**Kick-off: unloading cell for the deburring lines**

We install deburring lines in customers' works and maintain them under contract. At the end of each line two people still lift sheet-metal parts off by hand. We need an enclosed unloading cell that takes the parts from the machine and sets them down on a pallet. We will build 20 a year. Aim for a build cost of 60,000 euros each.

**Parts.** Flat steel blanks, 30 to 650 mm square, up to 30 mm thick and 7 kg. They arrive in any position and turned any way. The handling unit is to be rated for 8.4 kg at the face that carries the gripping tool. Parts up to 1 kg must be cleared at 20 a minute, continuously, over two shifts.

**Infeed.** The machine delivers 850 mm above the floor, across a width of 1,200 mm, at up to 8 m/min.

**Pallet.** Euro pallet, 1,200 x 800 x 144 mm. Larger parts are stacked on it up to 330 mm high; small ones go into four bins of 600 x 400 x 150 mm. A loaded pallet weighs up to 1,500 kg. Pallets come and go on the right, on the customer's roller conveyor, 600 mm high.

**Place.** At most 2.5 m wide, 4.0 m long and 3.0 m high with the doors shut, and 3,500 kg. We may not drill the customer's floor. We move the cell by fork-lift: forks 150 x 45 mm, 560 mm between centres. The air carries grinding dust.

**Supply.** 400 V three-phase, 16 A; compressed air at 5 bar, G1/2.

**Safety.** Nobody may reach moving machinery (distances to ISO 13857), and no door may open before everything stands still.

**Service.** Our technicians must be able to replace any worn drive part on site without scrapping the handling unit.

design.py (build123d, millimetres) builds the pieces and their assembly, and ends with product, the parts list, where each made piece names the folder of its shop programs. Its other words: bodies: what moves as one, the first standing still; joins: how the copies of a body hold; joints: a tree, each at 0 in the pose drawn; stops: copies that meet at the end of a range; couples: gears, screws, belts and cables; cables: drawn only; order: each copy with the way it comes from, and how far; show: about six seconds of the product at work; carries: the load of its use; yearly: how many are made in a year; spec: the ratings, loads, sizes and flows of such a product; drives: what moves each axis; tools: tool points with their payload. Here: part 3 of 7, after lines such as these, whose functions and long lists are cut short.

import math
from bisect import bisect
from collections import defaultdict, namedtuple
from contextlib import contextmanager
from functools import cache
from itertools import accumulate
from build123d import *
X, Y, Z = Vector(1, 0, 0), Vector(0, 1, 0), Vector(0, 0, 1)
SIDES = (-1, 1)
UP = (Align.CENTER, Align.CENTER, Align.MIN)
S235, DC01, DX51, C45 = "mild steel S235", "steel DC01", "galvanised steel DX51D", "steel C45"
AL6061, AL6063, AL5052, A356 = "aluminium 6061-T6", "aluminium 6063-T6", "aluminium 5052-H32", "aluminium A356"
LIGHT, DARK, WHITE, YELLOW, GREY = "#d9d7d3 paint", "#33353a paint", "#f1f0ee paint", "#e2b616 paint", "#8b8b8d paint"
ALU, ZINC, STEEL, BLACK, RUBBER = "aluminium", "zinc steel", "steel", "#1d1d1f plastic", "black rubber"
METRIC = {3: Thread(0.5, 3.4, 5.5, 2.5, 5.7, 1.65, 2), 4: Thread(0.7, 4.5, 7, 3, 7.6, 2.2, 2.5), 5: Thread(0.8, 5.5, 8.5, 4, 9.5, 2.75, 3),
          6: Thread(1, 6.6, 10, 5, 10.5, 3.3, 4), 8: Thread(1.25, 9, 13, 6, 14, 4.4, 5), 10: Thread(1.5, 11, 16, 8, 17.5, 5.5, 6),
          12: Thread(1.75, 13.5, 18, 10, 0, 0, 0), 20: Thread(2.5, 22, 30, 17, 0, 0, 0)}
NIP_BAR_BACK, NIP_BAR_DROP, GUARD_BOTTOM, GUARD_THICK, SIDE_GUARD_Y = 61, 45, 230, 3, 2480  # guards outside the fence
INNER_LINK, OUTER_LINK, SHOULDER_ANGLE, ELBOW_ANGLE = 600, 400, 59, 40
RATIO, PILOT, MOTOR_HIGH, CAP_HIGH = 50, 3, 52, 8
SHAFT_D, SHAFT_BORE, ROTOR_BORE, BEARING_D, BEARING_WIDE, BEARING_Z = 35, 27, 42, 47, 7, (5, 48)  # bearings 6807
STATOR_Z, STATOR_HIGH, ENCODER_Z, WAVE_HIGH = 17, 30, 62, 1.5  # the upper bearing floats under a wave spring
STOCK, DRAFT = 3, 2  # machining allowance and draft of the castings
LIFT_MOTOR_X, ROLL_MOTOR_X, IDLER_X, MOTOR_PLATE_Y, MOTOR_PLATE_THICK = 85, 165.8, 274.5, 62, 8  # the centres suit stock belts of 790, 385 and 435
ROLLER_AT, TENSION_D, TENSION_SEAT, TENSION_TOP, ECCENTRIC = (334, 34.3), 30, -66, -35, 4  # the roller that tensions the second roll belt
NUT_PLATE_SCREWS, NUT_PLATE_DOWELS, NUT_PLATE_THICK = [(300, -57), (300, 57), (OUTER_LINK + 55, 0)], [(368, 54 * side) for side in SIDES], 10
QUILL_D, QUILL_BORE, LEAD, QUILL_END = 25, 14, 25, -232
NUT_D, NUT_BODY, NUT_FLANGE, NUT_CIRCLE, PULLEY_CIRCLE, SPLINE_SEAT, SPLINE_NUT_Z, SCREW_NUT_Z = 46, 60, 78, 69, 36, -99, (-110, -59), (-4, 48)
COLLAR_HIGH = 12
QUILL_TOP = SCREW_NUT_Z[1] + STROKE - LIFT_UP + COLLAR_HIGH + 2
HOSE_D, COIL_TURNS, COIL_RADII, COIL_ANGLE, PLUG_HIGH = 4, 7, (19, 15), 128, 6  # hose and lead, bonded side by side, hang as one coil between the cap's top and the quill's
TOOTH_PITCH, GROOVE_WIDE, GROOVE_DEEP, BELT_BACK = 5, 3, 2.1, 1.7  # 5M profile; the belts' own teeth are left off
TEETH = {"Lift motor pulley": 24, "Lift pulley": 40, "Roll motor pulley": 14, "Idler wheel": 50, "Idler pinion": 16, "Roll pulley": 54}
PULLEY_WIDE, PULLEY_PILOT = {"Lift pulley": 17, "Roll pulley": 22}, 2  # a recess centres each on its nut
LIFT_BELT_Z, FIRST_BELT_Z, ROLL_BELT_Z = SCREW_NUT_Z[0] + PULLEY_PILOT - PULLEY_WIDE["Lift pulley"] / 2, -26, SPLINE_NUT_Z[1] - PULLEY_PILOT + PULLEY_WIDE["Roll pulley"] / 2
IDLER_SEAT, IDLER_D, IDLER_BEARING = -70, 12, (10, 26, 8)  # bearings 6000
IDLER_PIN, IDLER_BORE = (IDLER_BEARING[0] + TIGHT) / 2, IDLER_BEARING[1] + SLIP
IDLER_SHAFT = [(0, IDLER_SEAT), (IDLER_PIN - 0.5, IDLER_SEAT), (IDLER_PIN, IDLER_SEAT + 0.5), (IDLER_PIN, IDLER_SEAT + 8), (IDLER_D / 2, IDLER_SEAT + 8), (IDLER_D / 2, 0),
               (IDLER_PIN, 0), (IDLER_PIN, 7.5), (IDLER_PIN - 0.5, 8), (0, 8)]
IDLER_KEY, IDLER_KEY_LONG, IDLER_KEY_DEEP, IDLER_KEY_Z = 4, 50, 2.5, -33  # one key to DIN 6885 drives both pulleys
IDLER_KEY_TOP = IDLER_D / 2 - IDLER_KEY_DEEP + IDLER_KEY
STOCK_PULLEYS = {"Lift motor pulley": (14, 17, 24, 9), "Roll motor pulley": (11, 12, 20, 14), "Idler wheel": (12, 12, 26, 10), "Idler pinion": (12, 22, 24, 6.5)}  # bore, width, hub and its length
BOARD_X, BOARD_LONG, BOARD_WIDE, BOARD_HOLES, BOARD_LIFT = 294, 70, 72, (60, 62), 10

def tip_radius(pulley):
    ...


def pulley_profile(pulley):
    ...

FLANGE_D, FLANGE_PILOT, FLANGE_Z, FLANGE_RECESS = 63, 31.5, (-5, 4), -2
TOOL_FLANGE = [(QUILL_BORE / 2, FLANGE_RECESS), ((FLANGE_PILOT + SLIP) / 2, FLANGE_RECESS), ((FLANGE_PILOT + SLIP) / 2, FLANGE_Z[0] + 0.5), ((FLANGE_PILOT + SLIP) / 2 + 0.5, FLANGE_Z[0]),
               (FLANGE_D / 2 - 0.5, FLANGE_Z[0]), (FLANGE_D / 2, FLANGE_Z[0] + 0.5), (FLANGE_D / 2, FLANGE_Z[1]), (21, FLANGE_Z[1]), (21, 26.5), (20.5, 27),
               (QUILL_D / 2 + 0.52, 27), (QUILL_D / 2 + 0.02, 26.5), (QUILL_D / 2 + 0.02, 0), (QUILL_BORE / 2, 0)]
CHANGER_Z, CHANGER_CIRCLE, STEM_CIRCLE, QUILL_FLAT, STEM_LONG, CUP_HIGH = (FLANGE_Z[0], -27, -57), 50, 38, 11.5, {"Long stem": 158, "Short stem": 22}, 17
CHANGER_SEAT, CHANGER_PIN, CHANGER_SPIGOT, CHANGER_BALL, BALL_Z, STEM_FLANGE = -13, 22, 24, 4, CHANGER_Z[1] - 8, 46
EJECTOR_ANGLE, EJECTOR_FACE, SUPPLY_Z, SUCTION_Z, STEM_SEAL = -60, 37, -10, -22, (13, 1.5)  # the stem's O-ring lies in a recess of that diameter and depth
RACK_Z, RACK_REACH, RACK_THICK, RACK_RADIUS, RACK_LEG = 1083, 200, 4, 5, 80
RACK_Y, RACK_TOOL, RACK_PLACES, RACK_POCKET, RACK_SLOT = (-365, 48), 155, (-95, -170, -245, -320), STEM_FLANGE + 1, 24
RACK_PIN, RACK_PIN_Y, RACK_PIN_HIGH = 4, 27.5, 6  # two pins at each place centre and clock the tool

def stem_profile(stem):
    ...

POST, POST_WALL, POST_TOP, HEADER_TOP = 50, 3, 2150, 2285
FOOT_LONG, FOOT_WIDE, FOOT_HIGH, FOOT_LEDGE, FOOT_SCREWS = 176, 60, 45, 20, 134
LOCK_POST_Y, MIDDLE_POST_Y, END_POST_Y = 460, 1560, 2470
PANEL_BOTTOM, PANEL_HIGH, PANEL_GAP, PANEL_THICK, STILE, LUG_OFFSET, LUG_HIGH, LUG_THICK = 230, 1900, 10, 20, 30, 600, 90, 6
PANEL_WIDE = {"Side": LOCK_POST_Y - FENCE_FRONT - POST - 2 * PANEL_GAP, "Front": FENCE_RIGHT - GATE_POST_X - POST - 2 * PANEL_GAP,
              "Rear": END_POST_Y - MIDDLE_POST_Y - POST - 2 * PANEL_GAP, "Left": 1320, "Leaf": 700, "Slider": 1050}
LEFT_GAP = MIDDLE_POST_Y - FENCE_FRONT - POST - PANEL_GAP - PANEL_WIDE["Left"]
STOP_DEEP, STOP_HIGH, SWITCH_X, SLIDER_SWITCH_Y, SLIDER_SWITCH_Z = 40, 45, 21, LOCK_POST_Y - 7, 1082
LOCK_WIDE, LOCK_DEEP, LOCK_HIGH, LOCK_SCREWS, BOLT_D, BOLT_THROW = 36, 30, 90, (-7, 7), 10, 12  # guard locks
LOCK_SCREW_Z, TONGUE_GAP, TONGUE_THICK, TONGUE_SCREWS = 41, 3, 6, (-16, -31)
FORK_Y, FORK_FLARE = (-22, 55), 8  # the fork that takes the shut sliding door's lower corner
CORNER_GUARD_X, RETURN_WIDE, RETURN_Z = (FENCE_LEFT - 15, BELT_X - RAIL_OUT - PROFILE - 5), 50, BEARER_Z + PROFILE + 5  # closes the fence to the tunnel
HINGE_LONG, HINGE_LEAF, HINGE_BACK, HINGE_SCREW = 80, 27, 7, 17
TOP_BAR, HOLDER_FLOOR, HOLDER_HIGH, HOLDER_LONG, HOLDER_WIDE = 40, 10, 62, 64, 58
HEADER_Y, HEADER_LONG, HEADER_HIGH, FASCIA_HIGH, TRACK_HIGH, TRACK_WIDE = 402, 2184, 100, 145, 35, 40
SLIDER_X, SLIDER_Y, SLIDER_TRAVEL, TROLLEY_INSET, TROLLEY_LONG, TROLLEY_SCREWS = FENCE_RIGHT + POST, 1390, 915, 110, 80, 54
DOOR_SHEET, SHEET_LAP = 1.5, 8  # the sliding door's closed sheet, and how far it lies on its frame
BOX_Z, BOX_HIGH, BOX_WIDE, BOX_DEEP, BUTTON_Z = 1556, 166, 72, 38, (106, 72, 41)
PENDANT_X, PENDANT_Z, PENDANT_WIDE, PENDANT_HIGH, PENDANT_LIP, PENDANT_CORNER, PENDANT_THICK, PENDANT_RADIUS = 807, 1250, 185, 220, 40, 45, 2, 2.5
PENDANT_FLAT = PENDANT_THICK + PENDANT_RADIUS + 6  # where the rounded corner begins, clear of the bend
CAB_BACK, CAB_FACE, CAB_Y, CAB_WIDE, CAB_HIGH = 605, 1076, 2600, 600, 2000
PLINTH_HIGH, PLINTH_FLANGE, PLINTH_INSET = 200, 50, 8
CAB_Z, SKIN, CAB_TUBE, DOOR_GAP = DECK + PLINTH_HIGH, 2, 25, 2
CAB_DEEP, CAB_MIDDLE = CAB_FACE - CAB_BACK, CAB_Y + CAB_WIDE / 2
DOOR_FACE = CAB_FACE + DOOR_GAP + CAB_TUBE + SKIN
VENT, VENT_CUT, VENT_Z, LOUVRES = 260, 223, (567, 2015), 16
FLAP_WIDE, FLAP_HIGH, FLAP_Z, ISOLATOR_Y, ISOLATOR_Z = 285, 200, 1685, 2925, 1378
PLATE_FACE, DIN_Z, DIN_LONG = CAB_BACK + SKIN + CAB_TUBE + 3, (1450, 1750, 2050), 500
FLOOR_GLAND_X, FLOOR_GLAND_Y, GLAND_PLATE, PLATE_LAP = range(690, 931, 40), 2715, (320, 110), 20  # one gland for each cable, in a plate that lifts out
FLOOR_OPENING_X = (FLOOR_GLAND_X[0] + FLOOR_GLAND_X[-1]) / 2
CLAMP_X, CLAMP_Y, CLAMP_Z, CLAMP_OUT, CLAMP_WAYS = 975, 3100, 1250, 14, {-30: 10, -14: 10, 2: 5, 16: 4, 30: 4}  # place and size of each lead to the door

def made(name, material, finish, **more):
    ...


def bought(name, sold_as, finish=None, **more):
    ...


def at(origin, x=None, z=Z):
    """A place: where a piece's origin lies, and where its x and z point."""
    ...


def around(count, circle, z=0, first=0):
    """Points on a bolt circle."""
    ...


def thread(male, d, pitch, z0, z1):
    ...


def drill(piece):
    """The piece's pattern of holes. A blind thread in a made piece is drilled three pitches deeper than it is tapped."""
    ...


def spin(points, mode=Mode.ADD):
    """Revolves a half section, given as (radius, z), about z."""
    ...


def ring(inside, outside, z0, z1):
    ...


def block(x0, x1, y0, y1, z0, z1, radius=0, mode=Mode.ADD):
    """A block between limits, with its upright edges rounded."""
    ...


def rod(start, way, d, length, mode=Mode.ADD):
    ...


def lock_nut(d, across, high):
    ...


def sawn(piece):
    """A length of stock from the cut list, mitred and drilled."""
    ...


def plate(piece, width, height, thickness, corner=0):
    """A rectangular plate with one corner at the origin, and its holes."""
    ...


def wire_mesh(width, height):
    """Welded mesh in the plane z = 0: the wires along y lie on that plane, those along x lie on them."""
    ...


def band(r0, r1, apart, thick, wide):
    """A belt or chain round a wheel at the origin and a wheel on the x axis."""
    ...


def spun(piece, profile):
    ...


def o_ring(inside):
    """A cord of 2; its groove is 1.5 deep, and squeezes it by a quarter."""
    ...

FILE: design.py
@bought("Motor bearing inner", "ball bearing 6807-2RS C3 35 x 47 x 7", STEEL, grams=11)
def make_motor_bearing_inner():
    return spun("", [(SHAFT_D / 2, 0), (20.5, 0), (20.5, 2), (21.5, 2), (21.5, 5), (20.5, 5), (20.5, BEARING_WIDE), (SHAFT_D / 2, BEARING_WIDE)])


@bought("Wave spring", "wave spring for bearing 47, free height 3.2, 100 N at 1.5", STEEL, material="spring steel", grams=3)
def make_wave_spring():
    return spun("", ring(42, BEARING_D - 0.2, 0, WAVE_HIGH))


@bought("Encoder ring", "magnetic ring for absolute encoder, bore 35", "blackened steel", grams=35)
def make_encoder_ring():
    return spun("", ring(SHAFT_D + 0.06, 54, 0, 6))


@bought("Encoder head", "absolute multi-turn encoder read head 5 V, BiSS with RS-422 line driver", "#1f6b3a plastic", grams=15)
def make_encoder_head():
    with BuildPart() as head:
        block(27.4, 40, -16, 16, 0, 9, 2)
        drill("Encoder head")
    return head.part


# ---------------------------------------------------------------- arm: lift and roll drives

BALL_SCREW = "ball screw spline 25 x 25, hollow, with rotary screw nut"
BALL_SPLINE = "rotary ball spline nut 25 with angular-contact bearing"


@bought("Quill", BALL_SCREW, STEEL, grams=1650)
def make_quill():
    with BuildPart() as quill:
        spin([(QUILL_BORE / 2, QUILL_END), (QUILL_D / 2 - 0.5, QUILL_END), (QUILL_D / 2, QUILL_END + 0.5), (QUILL_D / 2, QUILL_TOP - 0.5), (QUILL_D / 2 - 0.5, QUILL_TOP), (QUILL_BORE / 2, QUILL_TOP)])
        block(QUILL_FLAT, QUILL_D, -10, 10, QUILL_END + 6, QUILL_END + 25, mode=Mode.SUBTRACT)
        for side in SIDES:  # spline grooves
            block(-1.5, 1.5, *sorted((side * (QUILL_D / 2 - 1.5), side * QUILL_D)), QUILL_END, QUILL_TOP, mode=Mode.SUBTRACT)
    return quill.part


def nut_race(piece, z0, z1, flange):
    """The flanged outer ring of a rotary nut."""
    r, mid = NUT_D / 2 + 0.05, (z0 + z1) / 2
    with BuildPart() as race:
        spin([(r, z0), (NUT_BODY / 2, z0), (NUT_BODY / 2, z1), (r, z1), (r, mid + 5.05), (r + 2, mid + 5.05), (r + 2, mid - 5.05), (r, mid - 5.05)])
        spin(ring(NUT_BODY - 2, NUT_FLANGE, flange, flange + 7))
        drill(piece)
    return race.part


def nut_sleeve(z0, z1, mid):
    r, hole = NUT_D / 2, QUILL_D / 2 + 0.03
    return [(hole, z0), (r, z0), (r, mid - 5), (r + 2, mid - 5), (r + 2, mid + 5), (r, mid + 5), (r, z1), (hole, z1)]


@bought("Spline nut race", BALL_SPLINE, STEEL, grams=380)
def make_spline_nut_race():
    return nut_race("Spline nut race", SPLINE_SEAT - 7, SPLINE_SEAT + 27, SPLINE_SEAT - 7)


@bought("Spline nut", BALL_SPLINE, STEEL, grams=430)
def make_spline_nut():
    with BuildPart() as nut:
        spin(nut_sleeve(*SPLINE_NUT_Z, SPLINE_SEAT + 10))
        for side in SIDES:  # rows of balls
            block(-1.47, 1.47, *sorted((side * (QUILL_D / 2 - 1.4), side * (QUILL_D / 2 + 1))), *SPLINE_NUT_Z)
        drill("Spline nut")
    return nut.part


@bought("Screw nut race", BALL_SCREW, STEEL, grams=380)
def make_screw_nut_race():
    return nut_race("Screw nut race", 0, 34, NUT_PLATE_THICK)


@bought("Screw nut", BALL_SCREW, STEEL, grams=440)
def make_screw_nut():
    return spun("Screw nut", nut_sleeve(*SCREW_NUT_Z, 17))


@bought("Quill collar", "slit clamp collar 25 x 45 x 12 with M4 screw", "blackened steel", grams=95)
def make_quill_collar():
    with BuildPart() as collar:
        spin(ring(QUILL_D, 45, 0, COLLAR_HIGH))
        block(0, 30, -0.75, 0.75, 0, COLLAR_HIGH, mode=Mode.SUBTRACT)
        rod((17, -10, COLLAR_HIGH / 2), Y, 4, 20)
    return collar.part


@bought("Quill plug", "angled feed-through for bore 14 with strain relief, for the end of a twin coil of hose 4 and lead 4", BLACK, material="PA6")
def make_quill_plug():
    with BuildPart() as plug:
        spin([(0, -12), (QUILL_BORE / 2 - 0.5, -12), (QUILL_BORE / 2, -11.5), (QUILL_BORE / 2, 0), (11, 0), (11, PLUG_HIGH), (0, PLUG_HIGH)])
        block(0, COIL_RADII[0] + 2.5, -8, 0, 0, PLUG_HIGH, 1)
    return plug.part


def grooves(pulley, z0, wide):
    with BuildSketch(Plane.XY.offset(z0), mode=Mode.PRIVATE) as plan:
        with PolarLocations(tip_radius(pulley) - GROOVE_DEEP + 2.5, TEETH[pulley]):
            SlotOverall(5, GROOVE_WIDE)
    extrude(plan.sketch, wide, mode=Mode.SUBTRACT)


def nut_pulley(pulley):
    with BuildPart() as wheel:
        spin(pulley_profile(pulley))
        grooves(pulley, 0, PULLEY_WIDE[pulley])
        drill(pulley)
    return wheel.part


@made("Roll pulley", AL6061, ALU)
def make_roll_pulley():
    return nut_pulley("Roll pulley")


@made("Lift pulley", AL6061, ALU)
def make_lift_pulley():
    return nut_pulley("Lift pulley")


def stock_pulley(pulley):
    """A flanged pulley about z = 0, with its hub toward +z."""
    hole, wide, hub, hub_long = STOCK_PULLEYS[pulley]
    with BuildPart() as wheel:
        Cylinder(tip_radius(pulley), wide)
        grooves(pulley, -wide / 2, wide)
        for side in SIDES:
            rod(Z * side * wide / 2, Z * side, 2 * tip_radius(pulley) + 5, 0.5)
        rod(Z * wide / 2, Z, hub, hub_long)
        Hole(hole / 2 + 0.01)
        if "Idler" in pulley:
            block(0, IDLER_KEY_TOP + 0.3, -IDLER_KEY / 2, IDLER_KEY / 2, -wide, wide + hub_long, mode=Mode.SUBTRACT)
        drill(pulley)
    return wheel.part


@bought("Lift motor pulley", "timing pulley HTD 5M, 24 teeth, bore 14", ALU, material=AL6061)
def make_lift_motor_pulley():
    return stock_pulley("Lift motor pulley")


@bought("Roll motor pulley", "timing pulley HTD 5M, 14 teeth, bore 11", STEEL, material=C45)
def make_roll_motor_pulley():
    return stock_pulley("Roll motor pulley")


@bought("Idler wheel", "timing pulley HTD 5M, 50 teeth, bore 12 with keyway", ALU, material=AL6061)
def make_idler_wheel():
    return stock_pulley("Idler wheel")


@bought("Idler pinion", "timing pulley GT3 5M, 16 teeth, bore 12 with keyway", STEEL, material=C45)
def make_idler_pinion():
    return stock_pulley("Idler pinion")


@bought("Set screw", "ISO4026 M4x5")
def make_set_screw():
    return grub(4, 5)


@bought("Tool set screw", "ISO4026 M6x10")
def make_tool_set_screw():
    return grub(6, 10)


def grub(d, length):
    with BuildPart() as screw:
        spin([(0, -length), (0.39 * d, -length), (d / 2, 0.11 * d - length), (d / 2, 0), (0, 0)])
        with BuildSketch():
            RegularPolygon(d / 4, 6, major_radius=False)
        extrude(amount=-d / 2, mode=Mode.SUBTRACT)
    return screw.part


@bought("Lift belt", "timing belt HTD 790-5M-15", RUBBER, material="rubber CR")
def make_lift_belt():
    return band(tip_radius("Lift motor pulley"), tip_radius("Lift pulley"), OUTER_LINK - LIFT_MOTOR_X, BELT_BACK, 15)


@bought("First roll belt", "timing belt HTD 385-5M-10", RUBBER, material="rubber CR")
def make_first_roll_belt():
    return band(tip_radius("Roll motor pulley"), tip_radius("Idler wheel"), IDLER_X - ROLL_MOTOR_X, BELT_BACK, 10)


@bought("Second roll belt", "timing belt GT3 435-5M-20, working pull 560 N", RUBBER, material="rubber CR")
def make_second_roll_belt():
    """It runs clockwise from the pinion under the roller, which bears on its back, and round the spline nut's pulley."""
    centres = [Vector(0, 0), Vector(ROLLER_AT) - X * IDLER_X, X * (OUTER_LINK - IDLER_X)]

    def loop(more):
        radii = [tip_radius("Idler pinion") + more, more - TENSION_D / 2 - BELT_BACK, tip_radius("Roll pulley") + more]
        spans = [centres[k - 2] - centres[k] for k in range(3)]
        normals = [span.normalized().rotate(Axis.Z, math.degrees(math.acos((radii[k] - radii[k - 2]) / span.length))) for k, span in enumerate(spans)]
        with BuildSketch(mode=Mode.PRIVATE) as inside:
            with BuildLine():
                for k, middle in enumerate((-X, (normals[0] + normals[1]).normalized(), X)):
                    ThreePointArc(*(centres[k] + way * radii[k] for way in (normals[k - 1], middle, normals[k])))
                    Line(centres[k] + normals[k] * radii[k], centres[k - 2] + normals[k] * radii[k - 2])
            make_face()
        return inside.sketch

    with BuildPart() as belt:
        extrude(loop(BELT_BACK), 10, both=True)
        extrude(loop(0), 10, both=True, mode=Mode.SUBTRACT)
    return belt.part


TENSIONER = "eccentric tension roller 30 x 22 on two ball bearings"


@bought("Tension hub", TENSIONER, STEEL, grams=40)
def make_tension_hub():
    """It turns about its screw, by the hexagon on top, until the screw clamps it."""
    low, high = (ROLL_BELT_Z + end * (PULLEY_WIDE["Roll pulley"] / 2 + 0.1) for end in SIDES)
    with BuildPart() as hub:
        spin([(0, TENSION_SEAT + STOCK + 0.5), (11, TENSION_SEAT + STOCK + 0.5), (11, low), (8.5, low), (8.5, high), (11, high), (11, high + 1), (0, high + 1)])
        rod((ECCENTRIC, 0, TENSION_SEAT), Z, 14, STOCK + 0.5)
        with BuildSketch(Plane.XY.offset(high + 1)):
            with Locations((ECCENTRIC, 0)):
                RegularPolygon(5, 6, major_radius=False)
        extrude(amount=TENSION_TOP - high - 1)
        drill("Tension hub")
    return hub.part


@bought("Tension roller", TENSIONER, ALU, grams=45)
def make_tension_roller():
    return spun("", ring(17.1, TENSION_D, *(ROLL_BELT_Z + end * PULLEY_WIDE["Roll pulley"] / 2 for end in SIDES)))


@made("Idler shaft", C45, STEEL)
def make_idler_shaft():
    with BuildPart() as shaft:
        spin(IDLER_SHAFT)
        with BuildSketch(Plane.YZ.offset(IDLER_D / 2 - IDLER_KEY_DEEP)):
            with Locations((0, IDLER_KEY_Z)):
                SlotOverall(IDLER_KEY_LONG, IDLER_KEY, rotation=90)
        extrude(amount=IDLER_KEY_DEEP, mode=Mode.SUBTRACT)
    return shaft.part


@bought("Idler key", "parallel key DIN 6885 A 4 x 4 x 50", STEEL, material=C45)
def make_idler_key():
    with BuildPart() as key:
        with BuildSketch():
            SlotOverall(IDLER_KEY_LONG, IDLER_KEY)
        extrude(amount=IDLER_KEY)
    return key.part


@bought("Idler bearing outer", "BEARING 6000")
def make_idler_bearing_outer():
    return spun("", ring(15.1, IDLER_BEARING[1], 0, IDLER_BEARING[2]))


@bought("Idler bearing inner", "BEARING 6000")
def make_idler_bearing_inner():
    return spun("", ring(IDLER_BEARING[0], 15, 0, IDLER_BEARING[2]))

def servo(piece, length, shaft):
    """A servo of frame 60 standing on its flange, with its encoder cap on top."""
    with BuildPart() as case:
        block(-30, 30, -30, 30, 0, length - 22, 4)
        with Locations((0, 0, 7)), GridLocations(60, 60, 2, 2):
            Box(21, 21, length, align=UP, mode=Mode.SUBTRACT)
        rod((0, 0, length - 22), Z, 54, 22)
        block(-10, 10, 30, 40, 22, 40, 2)  # plug
        rod((0, 0, -PILOT), Z, 50, PILOT)
        rod((0, 0, -PILOT), Z, shaft + 0.1, 33, Mode.SUBTRACT)
        drill(piece)
    return case.part


def servo_shaft(d, length):
    with BuildPart() as shaft:
        spin([(0, -length), (d / 2 - 0.5, -length), (d / 2, 0.5 - length), (d / 2, 29.9), (0, 29.9)])
        block(d / 2 - 0.5, d, -d, d, -length, -10, mode=Mode.SUBTRACT)
    return shaft.part


LIFT_SERVO, ROLL_SERVO = "servo motor 400 V 400 W with 24 V holding brake and absolute encoder", "servo motor 400 V 200 W with 24 V holding brake and absolute encoder"


@bought("Lift servo", LIFT_SERVO, "#232426 paint", grams=1720)
def make_lift_servo():
    return servo("Lift servo", 124, 14)


@bought("Lift servo shaft", LIFT_SERVO, STEEL, grams=80)
def make_lift_servo_shaft():
    return servo_shaft(14, 36)


@bought("Roll servo", ROLL_SERVO, "#232426 paint", grams=1150)
def make_roll_servo():
    return servo("Roll servo", 97, 11)


@bought("Roll servo shaft", ROLL_SERVO, STEEL, grams=50)
def make_roll_servo_shaft():
    return servo_shaft(11, 42)


@made("Servo plate", AL5052, ALU)
def make_servo_plate():
    with BuildPart() as carrier:
        block(-34, 34, -MOTOR_PLATE_Y - 11, MOTOR_PLATE_Y + 11, 0, MOTOR_PLATE_THICK, 8)
        Hole(25.2)
        with BuildSketch():  # slots that tension the belt
            with GridLocations(0, 2 * MOTOR_PLATE_Y, 1, 2):
                SlotOverall(14, METRIC[6].clear)
        extrude(amount=MOTOR_PLATE_THICK, mode=Mode.SUBTRACT)
        drill("Servo plate")
    return carrier.part


def nut_plate_outline():
    with BuildSketch(mode=Mode.PRIVATE) as plan:
        with BuildLine():
            Polyline((OUTER_LINK, 61), (290, 66), (IDLER_X - 20, 40), (IDLER_X - 20, -40), (290, -66), (OUTER_LINK, -61))
            ThreePointArc((OUTER_LINK, -61), (OUTER_LINK + 61, 0), (OUTER_LINK, 61))
        make_face()
    return plan.sketch


@made("Nut plate", AL6061, ALU)
def make_nut_plate():
    with BuildPart() as carrier:
        extrude(nut_plate_outline(), NUT_PLATE_THICK, dir=Z)
        rod((OUTER_LINK, 0, 0), Z, NUT_BODY + 0.04, NUT_PLATE_THICK, Mode.SUBTRACT)
        rod((IDLER_X, 0, 0), Z, IDLER_BORE, IDLER_BEARING[2], Mode.SUBTRACT)
        rod((IDLER_X, 0, 0), Z, 21, NUT_PLATE_THICK, Mode.SUBTRACT)
        drill("Nut plate")
    return carrier.part


@made("Link board", "FR4", "green")
def make_link_board():
    with BuildPart() as board:
        block(-BOARD_LONG / 2, BOARD_LONG / 2, -BOARD_WIDE / 2, BOARD_WIDE / 2, 0, 1.6)
        with GridLocations(*BOARD_HOLES, 2, 2):
            Hole(1.6)
    return board.part


@bought("Board spacer", "nylon spacer 3.2 x 6 x 10", "white plastic", material="PA6")
def make_board_spacer():
    return spun("", ring(3.2, 6, 0, BOARD_LIFT))


# ---------------------------------------------------------------- tools


@made("Tool flange", AL6061, "black anodised aluminium")
def make_tool_flange():
    return spun("Tool flange", TOOL_FLANGE)


TOOL_CHANGER = "pneumatic tool changer 63, 10 kg, ISO 9409-1-50-4-M6, spring-locked balls, with 24 V unlock valve, lock sensor and sealed ports"


def changer_spigot(play=0):
    r, face = CHANGER_SPIGOT / 2 + play, CHANGER_Z[1]
    return [(3, face - 12), (r - 1.5, face - 12), (r, face - 10.5), (r, face)]


@bought("Changer ball", TOOL_CHANGER, STEEL, material="bearing steel 100Cr6")
def make_changer_ball():
    with BuildPart() as ball:
        Sphere(CHANGER_BALL / 2)
    return ball.part


@bought("Changer head", TOOL_CHANGER, "#2a2a28 paint", grams=260)
def make_changer_head():
    with BuildPart() as head:
        spin([*changer_spigot(), (35, CHANGER_Z[1]), (35, CHANGER_Z[0]), (0, CHANGER_Z[0]), (0, SUCTION_Z + 3), (3, SUCTION_Z + 3)])
        with Locations(at((0, CHANGER_PIN, CHANGER_Z[1]), z=-Z)):  # clocking pin with a tapered nose
            Cylinder(2.5, 9, align=UP)
            with Locations((0, 0, 9)):
                Cone(2.5, 1, 5, align=UP)
        rod((0, 0, CHANGER_Z[0]), Z, FLANGE_PILOT, FLANGE_RECESS - CHANGER_Z[0] - 0.2)
        block(20, EJECTOR_FACE, -14, 14, CHANGER_Z[1], CHANGER_Z[0])
        with Locations((0, 0, CHANGER_Z[1])), PolarLocations(CHANGER_CIRCLE / 2, 4, 45):
            Cylinder(5.5, CHANGER_SEAT - CHANGER_Z[1], align=UP, mode=Mode.SUBTRACT)
        for way in around(3, 2):
            rod(way * CHANGER_SPIGOT / 2 + Z * BALL_Z, -way, CHANGER_BALL + 0.04, CHANGER_BALL + 0.5, Mode.SUBTRACT)
        rod((0, 0, FLANGE_RECESS), -Z, 4.4, FLANGE_RECESS - SUPPLY_Z + 3, Mode.SUBTRACT)  # port for the hose
        for z, d in ((SUPPLY_Z, 4), (SUCTION_Z, 5)):  # pressure to the ejector, and its vacuum to the spigot
            rod((0, 0, z), X, d, EJECTOR_FACE, Mode.SUBTRACT)
        rod((-30, 0, CHANGER_Z[1] + 11), -X, 16, 20)  # lock sensor
        drill("Changer head")
    return head.part


@bought("Changer plate", TOOL_CHANGER, ALU, grams=170)
def make_changer_plate():
    with BuildPart() as adapter:
        spin([*changer_spigot(0.02), (31.5, CHANGER_Z[1]), (31.5, CHANGER_Z[2]), (3, CHANGER_Z[2])])
        spin(ring(CHANGER_SPIGOT, CHANGER_SPIGOT + CHANGER_BALL + 0.04, *(BALL_Z + side * (CHANGER_BALL / 2 + 0.02) for side in SIDES)), Mode.SUBTRACT)  # groove for the balls
        spin([(0, CHANGER_Z[1]), (13, CHANGER_Z[1]), (12, CHANGER_Z[1] - 1), (0, CHANGER_Z[1] - 1)], Mode.SUBTRACT)
        rod((0, CHANGER_PIN, CHANGER_Z[1]), -Z, 5.04, 15, Mode.SUBTRACT)
        for side in SIDES:  # for the rack's pins
            rod((0, side * RACK_PIN_Y, CHANGER_Z[2]), Z, RACK_PIN + 0.1, RACK_PIN_HIGH + 1, Mode.SUBTRACT)
        drill("Changer plate")
    return adapter.part


@bought("Ejector", "vacuum ejector 5 bar for flange mounting, with 24 V valve, check valve, blow-off and vacuum switch", "#3a3b3c plastic", grams=190)
def make_ejector():
    with BuildPart() as ejector:
        block(EJECTOR_FACE, 55, -14, 14, CHANGER_Z[2] + 3, 36, 3)
        for z, d in ((SUPPLY_Z, 4), (SUCTION_Z, 5)):
            rod((EJECTOR_FACE, 0, z), X, d, 8, Mode.SUBTRACT)
        drill("Ejector")
    return ejector.part


@made("Long stem", AL6061, "#4a4a48 anodised aluminium")
def make_long_stem():
    return spun("Long stem", stem_profile("Long stem"))


@made("Short stem", AL6061, "#4a4a48 anodised aluminium")
def make_short_stem():
    return spun("Short stem", stem_profile("Short stem"))


@bought("Stem seal", "O-ring NBR 9 x 2", RUBBER, material="rubber NBR")
def make_stem_seal():
    return o_ring(9)


def suction_cup(d):
    return spun("", [(2.5, 10), (4.5, 10), (5, 9.5), (5, 0), (9, 0), (9, -6), (d / 2 - 3, -9), (d / 2, -CUP_HIGH), (d / 2 - 1.5, -CUP_HIGH), (d / 2 - 5, -11), (2.5, -9)])


CUP_THREAD = thread(True, 10, 1.5, 0, 10)


@bought("Fine cup", "suction cup 15 with M10 nipple", "dark grey rubber", grams=10, threads=CUP_THREAD)
def make_fine_cup():
    return suction_cup(15)


@bought("Small cup", "suction cup 26 with M10 nipple", "dark grey rubber", grams=15, threads=CUP_THREAD)
def make_small_cup():
    return suction_cup(26)


@bought("Medium cup", "suction cup 40 with M10 nipple", "dark grey rubber", grams=25, threads=CUP_THREAD)
def make_medium_cup():
    return suction_cup(40)


@bought("Large cup", "suction cup 80 with M10 nipple", "dark grey rubber", grams=60, threads=CUP_THREAD)
def make_large_cup():
    return suction_cup(80)


def rack_pockets():
    """A tool's flange drops into the round pocket; lifted by 15, its stem leaves through the slot."""
    with BuildSketch(mode=Mode.PRIVATE) as pockets:
        with Locations(*[(RACK_TOOL, y) for y in RACK_PLACES]):
            Circle(RACK_POCKET / 2)
            Rectangle(RACK_REACH, RACK_SLOT, align=(Align.MIN, Align.CENTER))
    return pockets.sketch


@made("Tool rack", S235, LIGHT)
def make_tool_rack():
    """The shelf lies under z = 0, and its leg stands up along x = 0."""
    t = RACK_THICK
    with BuildPart() as rack:
        with BuildSketch(Plane.XZ.offset(-RACK_Y[1])) as side:
            Polygon((0, -t), (RACK_REACH, -t), (RACK_REACH, 0), (t, 0), (t, RACK_LEG), (0, RACK_LEG), align=None)
            fillet(side.vertices().sort_by_distance((0, -t, 0))[0], RACK_RADIUS + t)
            fillet(side.vertices().sort_by_distance((t, 0, 0))[0], RACK_RADIUS)
        extrude(amount=RACK_Y[1] - RACK_Y[0])
        extrude(rack_pockets(), -t, mode=Mode.SUBTRACT)
        drill("Tool rack")
    return rack.part


@bought("Rack pin", "locating pin 4 x 10 with knurled shank and tapered nose, hardened", STEEL, material=C45)
def make_rack_pin():
    r, knurl = RACK_PIN / 2, RACK_PIN / 2 + 0.035
    return spun("", [(0, -RACK_THICK), (r - 0.2, -RACK_THICK), (knurl, 0.5 - RACK_THICK), (knurl, 0), (r, 0), (r, RACK_PIN_HIGH - 3), (r - 1.2, RACK_PIN_HIGH), (0, RACK_PIN_HIGH)])


@bought("Air unit", "lockable valve and filter regulator G1/2, 5 bar, with pressure switch", "#8f9192 plastic", grams=900,
        threads=[{"male": False, "d": 20.96, "pitch": 1.814, "from": [28, 0, 33], "to": [13, 0, 33]}])
def make_air_unit():
    with BuildPart() as air:
        block(-45, 45, -30, 30, 0, 4, 4)
        block(-28, 28, -30, 30, 4, 62, 5)
        rod((0, -30, 33), -Y, 46, 100)
        rod((0, 30, 33), Y, 36, 50)
        rod((28, 0, 33), -X, 20.96, 15, Mode.SUBTRACT)  # inlet G1/2
        rod((-28, 0, 33), X, 8, 15, Mode.SUBTRACT)  # push-in outlet
        drill("Air unit")
    return air.part


# ---------------------------------------------------------------- fence and doors


@made("Left gate post", S235, DARK)
def make_left_gate_post():
    return sawn("Left gate post")


@made("Right gate post", S235, DARK)
def make_right_gate_post():
    return sawn("Right gate post")


@made("Corner post", S235, DARK)
def make_corner_post():
    return sawn("Corner post")


@made("Fence post", S235, DARK)
def make_fence_post():
    return sawn("Fence post")


@made("Lock post", S235, DARK)
def make_lock_post():
    return sawn("Lock post")


@made("Guide post", S235, DARK)
def make_guide_post():
    return sawn("Guide post")


@made("End post", S235, DARK)
def make_end_post():
    return sawn("End post")


@made("Panel stile", S235, DARK)
def make_panel_stile():
    return sawn("Panel stile")


@made("Hinge stile", S235, DARK)
def make_hinge_stile():
    return sawn("Hinge stile")


@made("Door stile", S235, DARK)
def make_door_stile():
    return sawn("Door stile")


@made("Closing stile", S235, DARK)
def make_closing_stile():
    return sawn("Closing stile")


@made("Handle stile", S235, DARK)
def make_handle_stile():
    return sawn("Handle stile")


@made("Lock stile", S235, DARK)
def make_lock_stile():
    return sawn("Lock stile")


@made("Stile spacer", S235, DARK)
def make_stile_spacer():
    return sawn("Stile spacer")


@made("Side rail", S235, DARK)
def make_side_rail():
    return sawn("Side rail")


@made("Front rail", S235, DARK)
def make_front_rail():
    return sawn("Front rail")


@made("Rear rail", S235, DARK)
def make_rear_rail():
    return sawn("Rear rail")


@made("Left rail", S235, DARK)
def make_left_rail():
    return sawn("Left rail")


@made("Leaf rail", S235, DARK)
def make_leaf_rail():
    return sawn("Leaf rail")


@made("Slider rail", S235, DARK)
def make_slider_rail():
    return sawn("Slider rail")


@made("Hanger rail", S235, DARK)
def make_hanger_rail():
    return sawn("Hanger rail")


@made("Top bar", S235, DARK)
def make_top_bar():
    return sawn("Top bar")


@made("Door stop", S235, DARK)
def make_door_stop():
    return sawn("Door stop")


@made("Header", S235, DARK)
def make_header():
    return sawn("Header")


def panel_mesh(size):
    return wire_mesh(PANEL_WIDE[size] - STILE, PANEL_HIGH - PANEL_THICK)


@bought("Side mesh", "welded wire mesh 100 x 100 x 3, cut for the side frame", DARK, material=S235)
def make_side_mesh():
    return panel_mesh("Side")


@bought("Front mesh", "welded wire mesh 100 x 100 x 3, cut for the front frame", DARK, material=S235)
def make_front_mesh():
    return panel_mesh("Front")


@bought("Rear mesh", "welded wire mesh 100 x 100 x 3, cut for the rear frame", DARK, material=S235)
def make_rear_mesh():
    return panel_mesh("Rear")


@bought("Left mesh", "welded wire mesh 100 x 100 x 3, cut for the left frame", DARK, material=S235)
def make_left_mesh():
    return panel_mesh("Left")


@bought("Leaf mesh", "welded wire mesh 100 x 100 x 3, cut for the leaf frame", DARK, material=S235)
def make_leaf_mesh():
    return panel_mesh("Leaf")


@made("Slider sheet", DC01, DARK)
def make_slider_sheet():
    return plate("Slider sheet", PANEL_WIDE["Slider"] - 2 * (STILE - SHEET_LAP), PANEL_HIGH - 2 * (PANEL_THICK - SHEET_LAP), DOOR_SHEET)


@made("Post foot", S235, DARK)
def make_post_foot():
    """Its outline lies in the xy plane, y up."""
    half, neck = FOOT_LONG / 2, POST / 2 + 6
    with BuildPart() as foot:
        with BuildSketch() as outline:
            Polygon((-half, 0), (half, 0), (half, FOOT_LEDGE), (neck + 25, FOOT_LEDGE), (neck, FOOT_HIGH), (-neck, FOOT_HIGH), (-neck - 25, FOOT_LEDGE), (-half, FOOT_LEDGE), align=None)
            fillet(outline.vertices().group_by(Axis.Y)[1], 8)
        extrude(amount=FOOT_WIDE)
        drill("Post foot")
    return foot.part


@bought("Post cap", "ribbed tube plug 50 x 50", BLACK, material="LDPE")
def make_post_cap():
    # The ribs that grip the tube are left off, here and on the header's caps
    inside = POST / 2 - POST_WALL
    with BuildPart() as cap:
        block(-POST / 2, POST / 2, -POST / 2, POST / 2, 0, 3, 4.5)
        block(-inside, inside, -inside, inside, -15, 0, 1.5)
        block(2 - inside, inside - 2, 2 - inside, inside - 2, -15, 0, mode=Mode.SUBTRACT)
    return cap.part


@made("Panel lug", S235, DARK)
def make_panel_lug():
    return plate("Panel lug", PANEL_GAP + STILE - 2, LUG_HIGH, LUG_THICK)


@made("Long lug", S235, DARK)
def make_long_lug():
    return plate("Long lug", LEFT_GAP + STILE - 2, LUG_HIGH, LUG_THICK)


@made("Corner guard", S235, DARK)
def make_corner_guard():
    return plate("Corner guard", CORNER_GUARD_X[1] - CORNER_GUARD_X[0], POST_TOP - PANEL_BOTTOM, GUARD_THICK)


@made("Guard return", S235, DARK)
def make_guard_return():
    return sawn("Guard return")


@made("Cabinet guard", AL6063, LIGHT)
def make_cabinet_guard():
    return sawn("Cabinet guard")


HINGE = "screw-on butt hinge 80 x 54"


@bought("Fixed hinge leaf", HINGE, DARK, material=S235)
def make_fixed_hinge_leaf():
    with BuildPart() as leaf:
        block(-HINGE_LEAF, 0, HINGE_BACK - 3, HINGE_BACK, -HINGE_LONG / 2, HINGE_LONG / 2)
        Cylinder(6.5, HINGE_LONG)
        block(-7.5, 7.5, -8, 8, -15, 15, mode=Mode.SUBTRACT)
        Cylinder(4, HINGE_LONG)
        drill("Fixed hinge leaf")
    return leaf.part


@bought("Moving hinge leaf", HINGE, DARK, material=S235)
def make_moving_hinge_leaf():
    with BuildPart() as leaf:
        block(7.5, HINGE_LEAF, HINGE_BACK - 3, HINGE_BACK, -HINGE_LONG / 2, HINGE_LONG / 2)
        block(0, 7.5, HINGE_BACK - 3, HINGE_BACK, -14.95, 14.95)
        Cylinder(6.5, 29.9)
        Hole(4.04)
        drill("Moving hinge leaf")
    return leaf.part


@made("Bar holder", "PA12", YELLOW)
def make_bar_holder():
    plug, gap = POST / 2 - POST_WALL - 0.3, TOP_BAR / 2 + 0.3
    with BuildPart() as holder:
        with BuildSketch(Plane.XZ):  # chevron-shaped cheeks
            Polygon((-HOLDER_LONG / 2, 0), (HOLDER_LONG / 2, 0), (HOLDER_LONG / 2 - 14, HOLDER_HIGH / 2), (HOLDER_LONG / 2, HOLDER_HIGH), (-HOLDER_LONG / 2 + 14, HOLDER_HIGH), (-HOLDER_LONG / 2 - 4, HOLDER_HIGH / 2), align=None)
        extrude(amount=HOLDER_WIDE / 2, both=True)
        block(-HOLDER_LONG, HOLDER_LONG, -gap, gap, HOLDER_FLOOR, HOLDER_FLOOR + 2 * gap, mode=Mode.SUBTRACT)
        block(-plug, plug, -plug, plug, -40, 0, 3)
        block(-15, 15, -7, 7, -40, 3, 3, Mode.SUBTRACT)
        drill("Bar holder")
    return holder.part


@bought("Nut", "ISO7040 M6", ZINC)
def make_nut():
    with BuildPart() as nut:
        add(lock_nut(6, 10, 7))
        spin([(0, 0), (5, 0), (5.8, 0.6), (5.8, 4.6), (5, 5.2), (4.7, 5.2), (4, 7), (0, 7)], Mode.INTERSECT)
    return nut.part


GUARD_LOCK = "safety door switch with guard locking by solenoid actuator, 24 V 6 W, spring-locked bolt, 2000 N, two channels, escape release"
BOLT_COLLAR = (BOLT_THROW + 8, BOLT_THROW + 12)


@bought("Door switch", GUARD_LOCK, BLACK, grams=320)
def make_door_switch():
    """Its back looks toward -y, and its bolt leaves the face z = 0 downward."""
    with BuildPart() as case:
        block(-LOCK_WIDE / 2, LOCK_WIDE / 2, -LOCK_DEEP / 2, LOCK_DEEP / 2, 0, LOCK_HIGH, 3)
        rod((0, 0, 0), Z, BOLT_D + 0.1, BOLT_COLLAR[1], Mode.SUBTRACT)
        rod((0, 0, BOLT_COLLAR[0] - BOLT_THROW), Z, BOLT_D + 4.1, BOLT_COLLAR[1] - BOLT_COLLAR[0] + BOLT_THROW, Mode.SUBTRACT)
        drill("Door switch")
    return case.part


@bought("Lock bolt", GUARD_LOCK, STEEL, grams=18)
def make_lock_bolt():
    r = BOLT_D / 2
    with BuildPart() as bolt:
        spin([(0, 0), (r - 1.5, 0), (r, 2.5), (r, BOLT_COLLAR[0]), (r + 2, BOLT_COLLAR[0]), (r + 2, BOLT_COLLAR[1]), (0, BOLT_COLLAR[1])])
    return bolt.part


def lock_tongue(piece, eye):
    """Its foot lies on y = 0, and its blade, under z = 0, has an eye for the bolt."""
    with BuildPart() as tongue:
        block(-11, 11, 0, eye + 12, -TONGUE_THICK, 0, 2)
        block(-11, 11, 0, TONGUE_THICK, TONGUE_SCREWS[1] - 8, 0)
        rod((0, eye, 0), -Z, BOLT_D + 2, TONGUE_THICK, Mode.SUBTRACT)
        drill(piece)
    return tongue.part


@bought("Leaf tag", "coded locking tongue for a hinged safety door", "blackened steel", material=S235)
def make_leaf_tag():
    return lock_tongue("Leaf tag", STOP_DEEP + LOCK_DEEP / 2)


@bought("Slider tag", "coded locking tongue for a sliding safety door", "blackened steel", material=S235)
def make_slider_tag():
    return lock_tongue("Slider tag", (POST + PANEL_THICK - LOCK_DEEP) / 2)


@bought("Door magnet", "MAGNET 10x5")
def make_door_magnet():
    return spun("", [(0, 0), (4.8, 0), (5, 0.2), (5, 4.8), (4.8, 5), (0, 5)])


@made("Fascia", DC01, DARK)
def make_fascia():
    return plate("Fascia", HEADER_LONG, FASCIA_HIGH, 2)


@bought("Header cap", "tube plug 100 x 50 with apron", DARK, material="LDPE")
def make_header_cap():
    with BuildPart() as cap:
        block(-POST / 2, POST / 2, HEADER_HIGH / 2 - FASCIA_HIGH, HEADER_HIGH / 2, 0, 3)
        block(3 - POST / 2, POST / 2 - 3, 3 - HEADER_HIGH / 2, HEADER_HIGH / 2 - 3, -15, 0, 1.5)
        block(5 - POST / 2, POST / 2 - 5, 5 - HEADER_HIGH / 2, HEADER_HIGH / 2 - 5, -15, 0, mode=Mode.SUBTRACT)
    return cap.part


@bought("Door track", "sliding door C-track 40 x 35 x 3, cut to length", DARK, material=S235)
def make_door_track():
    with BuildPart() as track:
        block(-TRACK_WIDE / 2, TRACK_WIDE / 2, 0, HEADER_LONG, -TRACK_HIGH, 0)
        block(3 - TRACK_WIDE / 2, TRACK_WIDE / 2 - 3, 0, HEADER_LONG, 3 - TRACK_HIGH, -3, mode=Mode.SUBTRACT)
        block(-6, 6, 0, HEADER_LONG, -TRACK_HIGH, -3, mode=Mode.SUBTRACT)
        drill("Door track")
    return track.part


@bought("Trolley", "sliding door trolley with four ball-bearing rollers, 75 kg", ZINC, grams=380)
def make_trolley():
    foot, wheel = PANEL_BOTTOM + PANEL_HIGH - HEADER_TOP + HEADER_HIGH, TRACK_HIGH - 6.4
    with BuildPart() as trolley:
        block(-5, 5, -TROLLEY_LONG / 2, TROLLEY_LONG / 2, 7 - TRACK_HIGH, -8)
        block(-5, 5, -12, 12, foot, -8)
        block(-10, 10, -TROLLEY_SCREWS - 8, TROLLEY_SCREWS + 8, foot, foot + 4)
        for y in (-22, 22):
            rod((3.2 - TRACK_WIDE / 2, y, 3 - TRACK_HIGH + wheel / 2), X, wheel, TRACK_WIDE - 6.4)
        drill("Trolley")
    return trolley.part


@bought("Track stop", "end stop for C-track with buffer and holding clip", BLACK, grams=70)
def make_track_stop():
    # The clip that holds the trolley at each end is left off
    with BuildPart() as stop:
        block(-15, 15, -15, 15, 5 - TRACK_HIGH, -3)
        drill("Track stop")
    return stop.part


@made("Door guide", "PA12", DARK)
def make_door_guide():
    with BuildPart() as guide:
        block(0, 45, -85, 0, -16, 8, 3)
        block(POST / 2 - PANEL_THICK / 2 - 0.5, POST / 2 + PANEL_THICK / 2 + 0.5, -85, 0, -2, 8, mode=Mode.SUBTRACT)
        drill("Door guide")
    return guide.part


@made("Door fork", "PA12", DARK)
def make_door_fork():
    """Its slot, open above and toward the door, flares at the mouth."""
    start, half = SLIDER_Y - SLIDER_TRAVEL - LOCK_POST_Y - 3, PANEL_THICK / 2 + 0.5
    with BuildPart() as fork:
        block(0, POST, *FORK_Y, -20, 40, 3)
        with BuildSketch(Plane.XY.offset(-4)):
            with Locations((POST / 2, 0)):
                Polygon((-half, start), (half, start), (half, FORK_Y[1] - 25), (half + FORK_FLARE, FORK_Y[1]), (-half - FORK_FLARE, FORK_Y[1]), (-half, FORK_Y[1] - 25), align=None)
        extrude(amount=44, mode=Mode.SUBTRACT)
        drill("Door fork")
    return fork.part


@made("Lock plate", S235, DARK)
def make_lock_plate():
    return plate("Lock plate", 290, 112, 3, 12)


@made("Button box", "PA12", DARK)
def make_button_box():
    with BuildPart() as box:
        block(0, BOX_WIDE, 0, BOX_HIGH, 0, BOX_DEEP, 2)
        block(4, BOX_WIDE - 4, 22, BOX_HIGH - 22, 3, BOX_DEEP, 3, Mode.SUBTRACT)
        drill("Button box")
    return box.part


@made("Button plate", AL5052, WHITE)
def make_button_plate():
    return plate("Button plate", BOX_WIDE, BOX_HIGH - 10, 2, 3)


@made("Box strap", AL5052, ALU)
def make_box_strap():
    return plate("Box strap", 56, 16, 3, 3)


def operator(head):
    """A one-piece 22 mm operator of the short kind, for a grid of 30: its head stands on z = 0, and its contacts end 20 behind the plate."""
    # Heads and key are drawn fixed
    with BuildPart() as button:
        spin([(0, -22), (10, -22), (10, -12), (11, -12), (11, 0), *head])
    return button.part


BUTTON_THREAD = thread(True, 22, 1.5, 0, -12)


@bought("Button nut", "ring nut M22 x 1.5", BLACK, material="PA6", threads=thread(False, 22, 1.5, 0, 5))
def make_button_nut():
    return lock_nut(22, 26, 5)


@bought("Stop button", "emergency stop button 22 mm, short one-piece body, two NC contacts 24 V", "#c8201e plastic", grams=40, threads=BUTTON_THREAD)
def make_stop_button():
    return operator([(14.8, 0), (14.8, 11), (9, 13), (9, 16), (16, 16), (16, 28), (12, 31), (0, 31)])


@bought("Stop collar", "yellow guard collar 22 mm", "#e8c818 plastic", material="PA6")
def make_stop_collar():
    with BuildPart() as collar:
        spin([(11.15, 0), (18, 0), (18, 14), (15, 14), (15, 1), (11.15, 1)])
    return collar.part


@bought("Reset button", "lit push button 22 mm, short one-piece body, 24 V", "#2b2c9c plastic", grams=25, threads=BUTTON_THREAD)
def make_reset_button():
    return operator([(12.5, 0), (12.5, 6), (10, 6), (10, 8), (0, 8)])


@bought("Key switch", "key switch 22 mm, short one-piece body, key free when off, 24 V", "#3a3a3a plastic", grams=40, threads=BUTTON_THREAD)
def make_key_switch():
    with BuildPart() as switch:
        add(operator([(14, 0), (14, 5), (9, 12), (0, 12)]))
        block(-9, 9, -1.2, 1.2, 12, 32)
    return switch.part


@made("Pendant holder", DC01, DARK)
def make_pendant_holder():
    """The back lies on z = 0, and a lip stands up along each short edge."""
    t, r, low = PENDANT_THICK, PENDANT_RADIUS, PENDANT_FLAT
    with BuildPart() as holder:
        with BuildSketch(Plane.YZ) as side:
            with Locations((PENDANT_HIGH / 2, PENDANT_LIP)):
                RectangleRounded(PENDANT_HIGH, 2 * PENDANT_LIP, r + t)
                RectangleRounded(PENDANT_HIGH - 2 * t, 2 * (PENDANT_LIP - t), r, mode=Mode.SUBTRACT)
            Rectangle(PENDANT_HIGH, PENDANT_LIP, align=Align.MIN, mode=Mode.INTERSECT)
        extrude(amount=PENDANT_WIDE)
        with BuildSketch():
            Rectangle(PENDANT_CORNER, low + PENDANT_CORNER, align=Align.MIN)
            with Locations((PENDANT_CORNER, low + PENDANT_CORNER)):
                Circle(PENDANT_CORNER, mode=Mode.SUBTRACT)
        extrude(amount=PENDANT_LIP, mode=Mode.SUBTRACT)
        drill("Pendant holder")
    return holder.part


# ---------------------------------------------------------------- control cabinet


@made("Plinth back", S235, DARK)
def make_plinth_back():
    return sawn("Plinth back")


@made("Plinth front", S235, DARK)
def make_plinth_front():
    return sawn("Plinth front")


@made("Plinth side", S235, DARK)
def make_plinth_side():
    return sawn("Plinth side")


@made("Back upright", S235, LIGHT)
def make_back_upright():
    return sawn("Back upright")


@made("Latch upright", S235, LIGHT)
def make_latch_upright():
    return sawn("Latch upright")


@made("Hinge upright", S235, LIGHT)
def make_hinge_upright():
    return sawn("Hinge upright")


@made("Depth rail", S235, LIGHT)
def make_depth_rail():
    return sawn("Depth rail")


@made("Width rail", S235, LIGHT)
def make_width_rail():
    return sawn("Width rail")


@made("Cabinet door stile", S235, LIGHT)
def make_cabinet_door_stile():
    return sawn("Cabinet door stile")


@made("Cabinet hinge stile", S235, LIGHT)
def make_cabinet_hinge_stile():
    return sawn("Cabinet hinge stile")


@made("Cabinet door rail", S235, LIGHT)
def make_cabinet_door_rail():
    return sawn("Cabinet door rail")


@made("Plinth corner", DC01, DARK)
def make_plinth_corner():
    return plate("Plinth corner", PLINTH_FLANGE, PLINTH_HIGH, SKIN)


@made("Cabinet floor", DC01, LIGHT)
def make_cabinet_floor():
    with BuildPart() as floor:
        add(plate("Cabinet floor", CAB_DEEP - SKIN, CAB_WIDE - 2 * SKIN, SKIN))
        with BuildSketch():
            with Locations((FLOOR_OPENING_X - CAB_BACK - SKIN, FLOOR_GLAND_Y - CAB_Y - SKIN)):
                RectangleRounded(*(size - 2 * PLATE_LAP for size in GLAND_PLATE), 5)
        extrude(amount=SKIN, mode=Mode.SUBTRACT)
    return floor.part


@made("Gland plate", DX51, ZINC)
def make_gland_plate():
    return plate("Gland plate", *GLAND_PLATE, SKIN, 4)


@made("Cabinet roof", DC01, LIGHT)
def make_cabinet_roof():
    return plate("Cabinet roof", CAB_DEEP - SKIN, CAB_WIDE - 2 * SKIN, SKIN)


@made("Cabinet back", DC01, LIGHT)
def make_cabinet_back():
    return plate("Cabinet back", CAB_WIDE - 2 * SKIN, CAB_HIGH, SKIN)


@made("Gland side", DC01, LIGHT)
def make_gland_side():
    return plate("Gland side", CAB_DEEP, CAB_HIGH, SKIN)


@made("Hinge side", DC01, LIGHT)
def make_hinge_side():
    return plate("Hinge side", CAB_DEEP, CAB_HIGH, SKIN)


@made("Mounting plate", DX51, ZINC)
def make_mounting_plate():
    return plate("Mounting plate", CAB_WIDE - 10, CAB_HIGH - 120, 3)


@made("Cabinet door", DC01, LIGHT)
def make_cabinet_door():
    with BuildPart() as door:
        block(0, CAB_WIDE, 0, CAB_HIGH, 0, SKIN, 3)
        for y, z, wide, high in (*((CAB_MIDDLE, z, VENT_CUT, VENT_CUT) for z in VENT_Z), (CAB_MIDDLE + 15, FLAP_Z, FLAP_WIDE - 64, FLAP_HIGH - 44)):
            block(y - CAB_Y - wide / 2, y - CAB_Y + wide / 2, z - CAB_Z - high / 2, z - CAB_Z + high / 2, 0, SKIN, 2, Mode.SUBTRACT)
        drill("Cabinet door")
    return door.part


@bought("Door gasket", "foam door gasket 12 x 3, self-adhesive", "dark grey foam", material="foam")
def make_door_gasket():
    """The shut door squeezes it by a third."""
    with BuildPart() as gasket:
        block(8, CAB_WIDE - 8, 8, CAB_HIGH - 8, DOOR_GAP - 3, DOOR_GAP)
        block(20, CAB_WIDE - 20, 20, CAB_HIGH - 20, DOOR_GAP - 3, DOOR_GAP, mode=Mode.SUBTRACT)
    return gasket.part


def louvred(piece, deep):
    """A louvred bezel on z = 0 with its duct behind."""
    half, duct = VENT / 2, VENT_CUT / 2 - 0.5
    with BuildPart() as vent:
        block(-half, half, -half, half, 0, 12, 6)
        chamfer(vent.faces().sort_by(Axis.Z)[-1].edges(), 4)
        block(-duct, duct, -duct, duct, -deep, 0, 4)
        block(3 - duct, duct - 3, 3 - duct, duct - 3, 3 - deep, 4, 2, Mode.SUBTRACT)
        with Locations((0, 0, 8)), GridLocations(0, 13, 1, LOUVRES):
            Box(VENT - 50, 5.5, 10, mode=Mode.SUBTRACT)
        with Locations((0, 0, -deep)), PolarLocations(62, 6):
            Cylinder(28, 3, align=UP, mode=Mode.SUBTRACT)
        drill(piece)
    return vent.part


@bought("Filter fan", "filter fan 24 V 20 W, cut-out 223", "#ecebe6 plastic", grams=1300)
def make_filter_fan():
    return louvred("Filter fan", 85)


@bought("Outlet filter", "outlet filter, cut-out 223", "#ecebe6 plastic", grams=450)
def make_outlet_filter():
    return louvred("Outlet filter", 28)


SERVICE_PORT = "service interface with flap and network port"  # its flap, like the main switch's handle, is drawn fixed


@bought("Service frame", SERVICE_PORT, "#b9bab8 plastic", grams=420)
def make_service_frame():
    a, b = FLAP_WIDE / 2, FLAP_HIGH / 2
    with BuildPart() as frame:
        block(-a, a, -b, b, 0, 10, 6)
        block(33 - a, a - 33, 23 - b, b - 23, -30, 0, 3)
        block(-45, 45, -25, 20, 10, 20, 3)
        drill("Service frame")
    return frame.part


@bought("Service flap", SERVICE_PORT, BLACK, grams=160)
def make_service_flap():
    a, b = FLAP_WIDE / 2 - 28, FLAP_HIGH / 2
    with BuildPart() as flap:
        block(-a, a, 24 - b, b - 10, 10, 20, 5)
        rod((-a, b - 22, 21), X, 20, 2 * a)
        block(-45, 45, -25, 20, 10, 20, 3, Mode.SUBTRACT)
    return flap.part


@bought("Main switch", "load-break switch 400 V 25 A, three poles", "#8f9192 plastic", grams=300)
def make_main_switch():
    with BuildPart() as switch:
        block(-42, 42, -42, 42, -12, 0, 4)
        block(-28, 28, -36, 36, -70, -12, 3)
        rod((0, 0, -20), Z, 10, 20, Mode.SUBTRACT)
        drill("Main switch")
    return switch.part


@bought("Switch handle", "lockable rotary handle for main switch", BLACK, grams=130)
def make_switch_handle():
    with BuildPart() as handle:
        block(-46, 46, -46, 46, 0, 8, 6)
        spin([(0, -20), (4.9, -20), (4.9, 8), (34, 8), (32, 28), (0, 28)])
        block(-40, 46, -8, 8, 28, 48, 6)
        drill("Switch handle")
    return handle.part


SWING_HANDLE = "swing handle with quarter-turn latch"


@bought("Handle dish", SWING_HANDLE, "#efeeea plastic", grams=110)
def make_handle_dish():
    with BuildPart() as dish:
        block(-18, 18, -130, 30, 0, 10, 8)
        rod((0, 0, -25), Z, 22, 25)
        Hole(6.04)
        drill("Handle dish")
    return dish.part


@bought("Handle lever", SWING_HANDLE, "#efeeea plastic", grams=120)
def make_handle_lever():
    tongue = CAB_FACE - CAB_TUBE - DOOR_FACE
    with BuildPart() as lever:
        block(-13, 13, -120, 16, 10.1, 19, 8)
        spin([(0, tongue), (9, tongue), (9, -25.1), (6, -25.1), (6, 10.1), (0, 10.1)])
        block(-4, 4, -4, 4, tongue - 3.8, tongue)
        drill("Handle lever")
    return lever.part


@bought("Latch tongue", "cam tongue 36 with lead-in, for a quarter-turn latch with square 8", ZINC, material=S235)
def make_latch_tongue():
    with BuildPart() as tongue:
        block(-36, 12, -11, 11, 0, 4, 6)
        block(-4.1, 4.1, -4.1, 4.1, 0, 4, mode=Mode.SUBTRACT)
        with BuildSketch(Plane.YZ.offset(-12)):  # ramps of 14 degrees draw the door onto its gasket
            for side in SIDES:
                Polygon(*[(side * y, z) for y, z in ((3, 4), (11, 2), (11, 4))[::side]], align=None)
        extrude(amount=24, dir=-X, mode=Mode.SUBTRACT)
    return tongue.part


@bought("Gland nut", "lock nut M25 x 1.5", "#77797a plastic", material="PA6", threads=thread(False, 25, 1.5, 0, 6))
def make_gland_nut():
    return lock_nut(25, 32, 6)

@bought("Small gland nut", "lock nut M20 x 1.5", "#77797a plastic", material="PA6", threads=thread(False, 20, 1.5, 0, 6))
def make_small_gland_nut():
    return lock_nut(20, 26, 6)


@bought("Fine gland nut", "lock nut M16 x 1.5", "#77797a plastic", material="PA6", threads=thread(False, 16, 1.5, 0, 6))
def make_fine_gland_nut():
    return lock_nut(16, 22, 6)


@bought("Mains inlet", "CEE panel inlet 400 V 16 A, five poles", "#c8201e plastic", grams=180)
def make_mains_inlet():
    with BuildPart() as inlet:
        block(-42, 42, -42, 42, 0, 6, 6)
        spin([(0, -35), (26, -35), (26, 6), (31, 6), (31, 48), (28, 48), (28, 10), (0, 10)])
        with Locations((0, 0, 10)), PolarLocations(13.3, 5):
            Cylinder(2.5, 35, align=UP)
        drill("Mains inlet")
    return inlet.part


def cable_gland(d, clear):
    with BuildPart() as gland:
        with BuildSketch():
            RegularPolygon(d / 2 + 2, 6, major_radius=False)
        extrude(amount=14)
        spin([(0, -10), (d / 2, -10), (d / 2, 22), (d / 2 - 2.5, 27), (0, 27)])
        Hole(clear / 2)
    return gland.part


@bought("Gland", "cable gland M25 x 1.5", "#77797a plastic", material="PA6", threads=thread(True, 25, 1.5, 0, -10))
def make_gland():
    return cable_gland(25, 17)


@bought("Small gland", "cable gland M20 x 1.5, with a seal for one or two leads", "#77797a plastic", material="PA6", threads=thread(True, 20, 1.5, 0, -10))
def make_small_gland():
    return cable_gland(20, 14)


@bought("Fine gland", "cable gland M16 x 1.5", "#77797a plastic", material="PA6", threads=thread(True, 16, 1.5, 0, -10))
def make_fine_gland():
    return cable_gland(16, 8)


@bought("Earth stud", "earthing weld stud M6 x 12 with flange 16, kept free of paint", ZINC, material=S235, threads=thread(True, 6, 1, 2, 14))
def make_earth_stud():
    return spun("", [(0, 0), (8, 0), (8, 2), (3, 2), (3, 13.4), (2.4, 14), (0, 14)])


@bought("Earth lug", "ring cable lug M6, 4 mm2", "copper", material="copper")
def make_earth_lug():
    with BuildPart() as lug:
        Cylinder(6, 1, align=UP)
        block(0, 12, -3, 3, 0, 1)
        rod((10, 0, 3), X, 5.5, 14)
        Hole(3.2)
    return lug.part


@bought("Earth nut", "self-locking flange nut M6 with toothed face", ZINC, material=S235, threads=thread(False, 6, 1, 0, 6))
def make_earth_nut():
    with BuildPart() as nut:
        add(lock_nut(6, 10, 6))
        spin(ring(6, 14, 0, 1.2))
    return nut.part


@bought("Cable clamp", "strain relief clamp for five leads, self-adhesive", BLACK, material="PA6")
def make_cable_clamp():
    with BuildPart() as clamp:
        block(-42, 42, -20, 20, 0, 3, 3)
        block(-42, 42, -8, 8, 3, CLAMP_OUT + 9)
        for u, d in CLAMP_WAYS.items():
            rod((u, -8, CLAMP_OUT), Y, d, 16, Mode.SUBTRACT)
    return clamp.part


@bought("DIN rail", "top-hat rail 35 x 7.5 to EN 60715", ZINC, material=DX51)
def make_din_rail():
    with BuildPart() as rail:
        with BuildSketch(Plane.YZ):
            Polygon((-13.5, 0), (13.5, 0), (13.5, 6.5), (17.5, 6.5), (17.5, 7.5), (12.5, 7.5), (12.5, 1), (-12.5, 1), (-12.5, 7.5), (-17.5, 7.5), (-17.5, 6.5), (-13.5, 6.5), align=None)
        extrude(amount=DIN_LONG / 2, both=True)
        drill("DIN rail")
    return rail.part
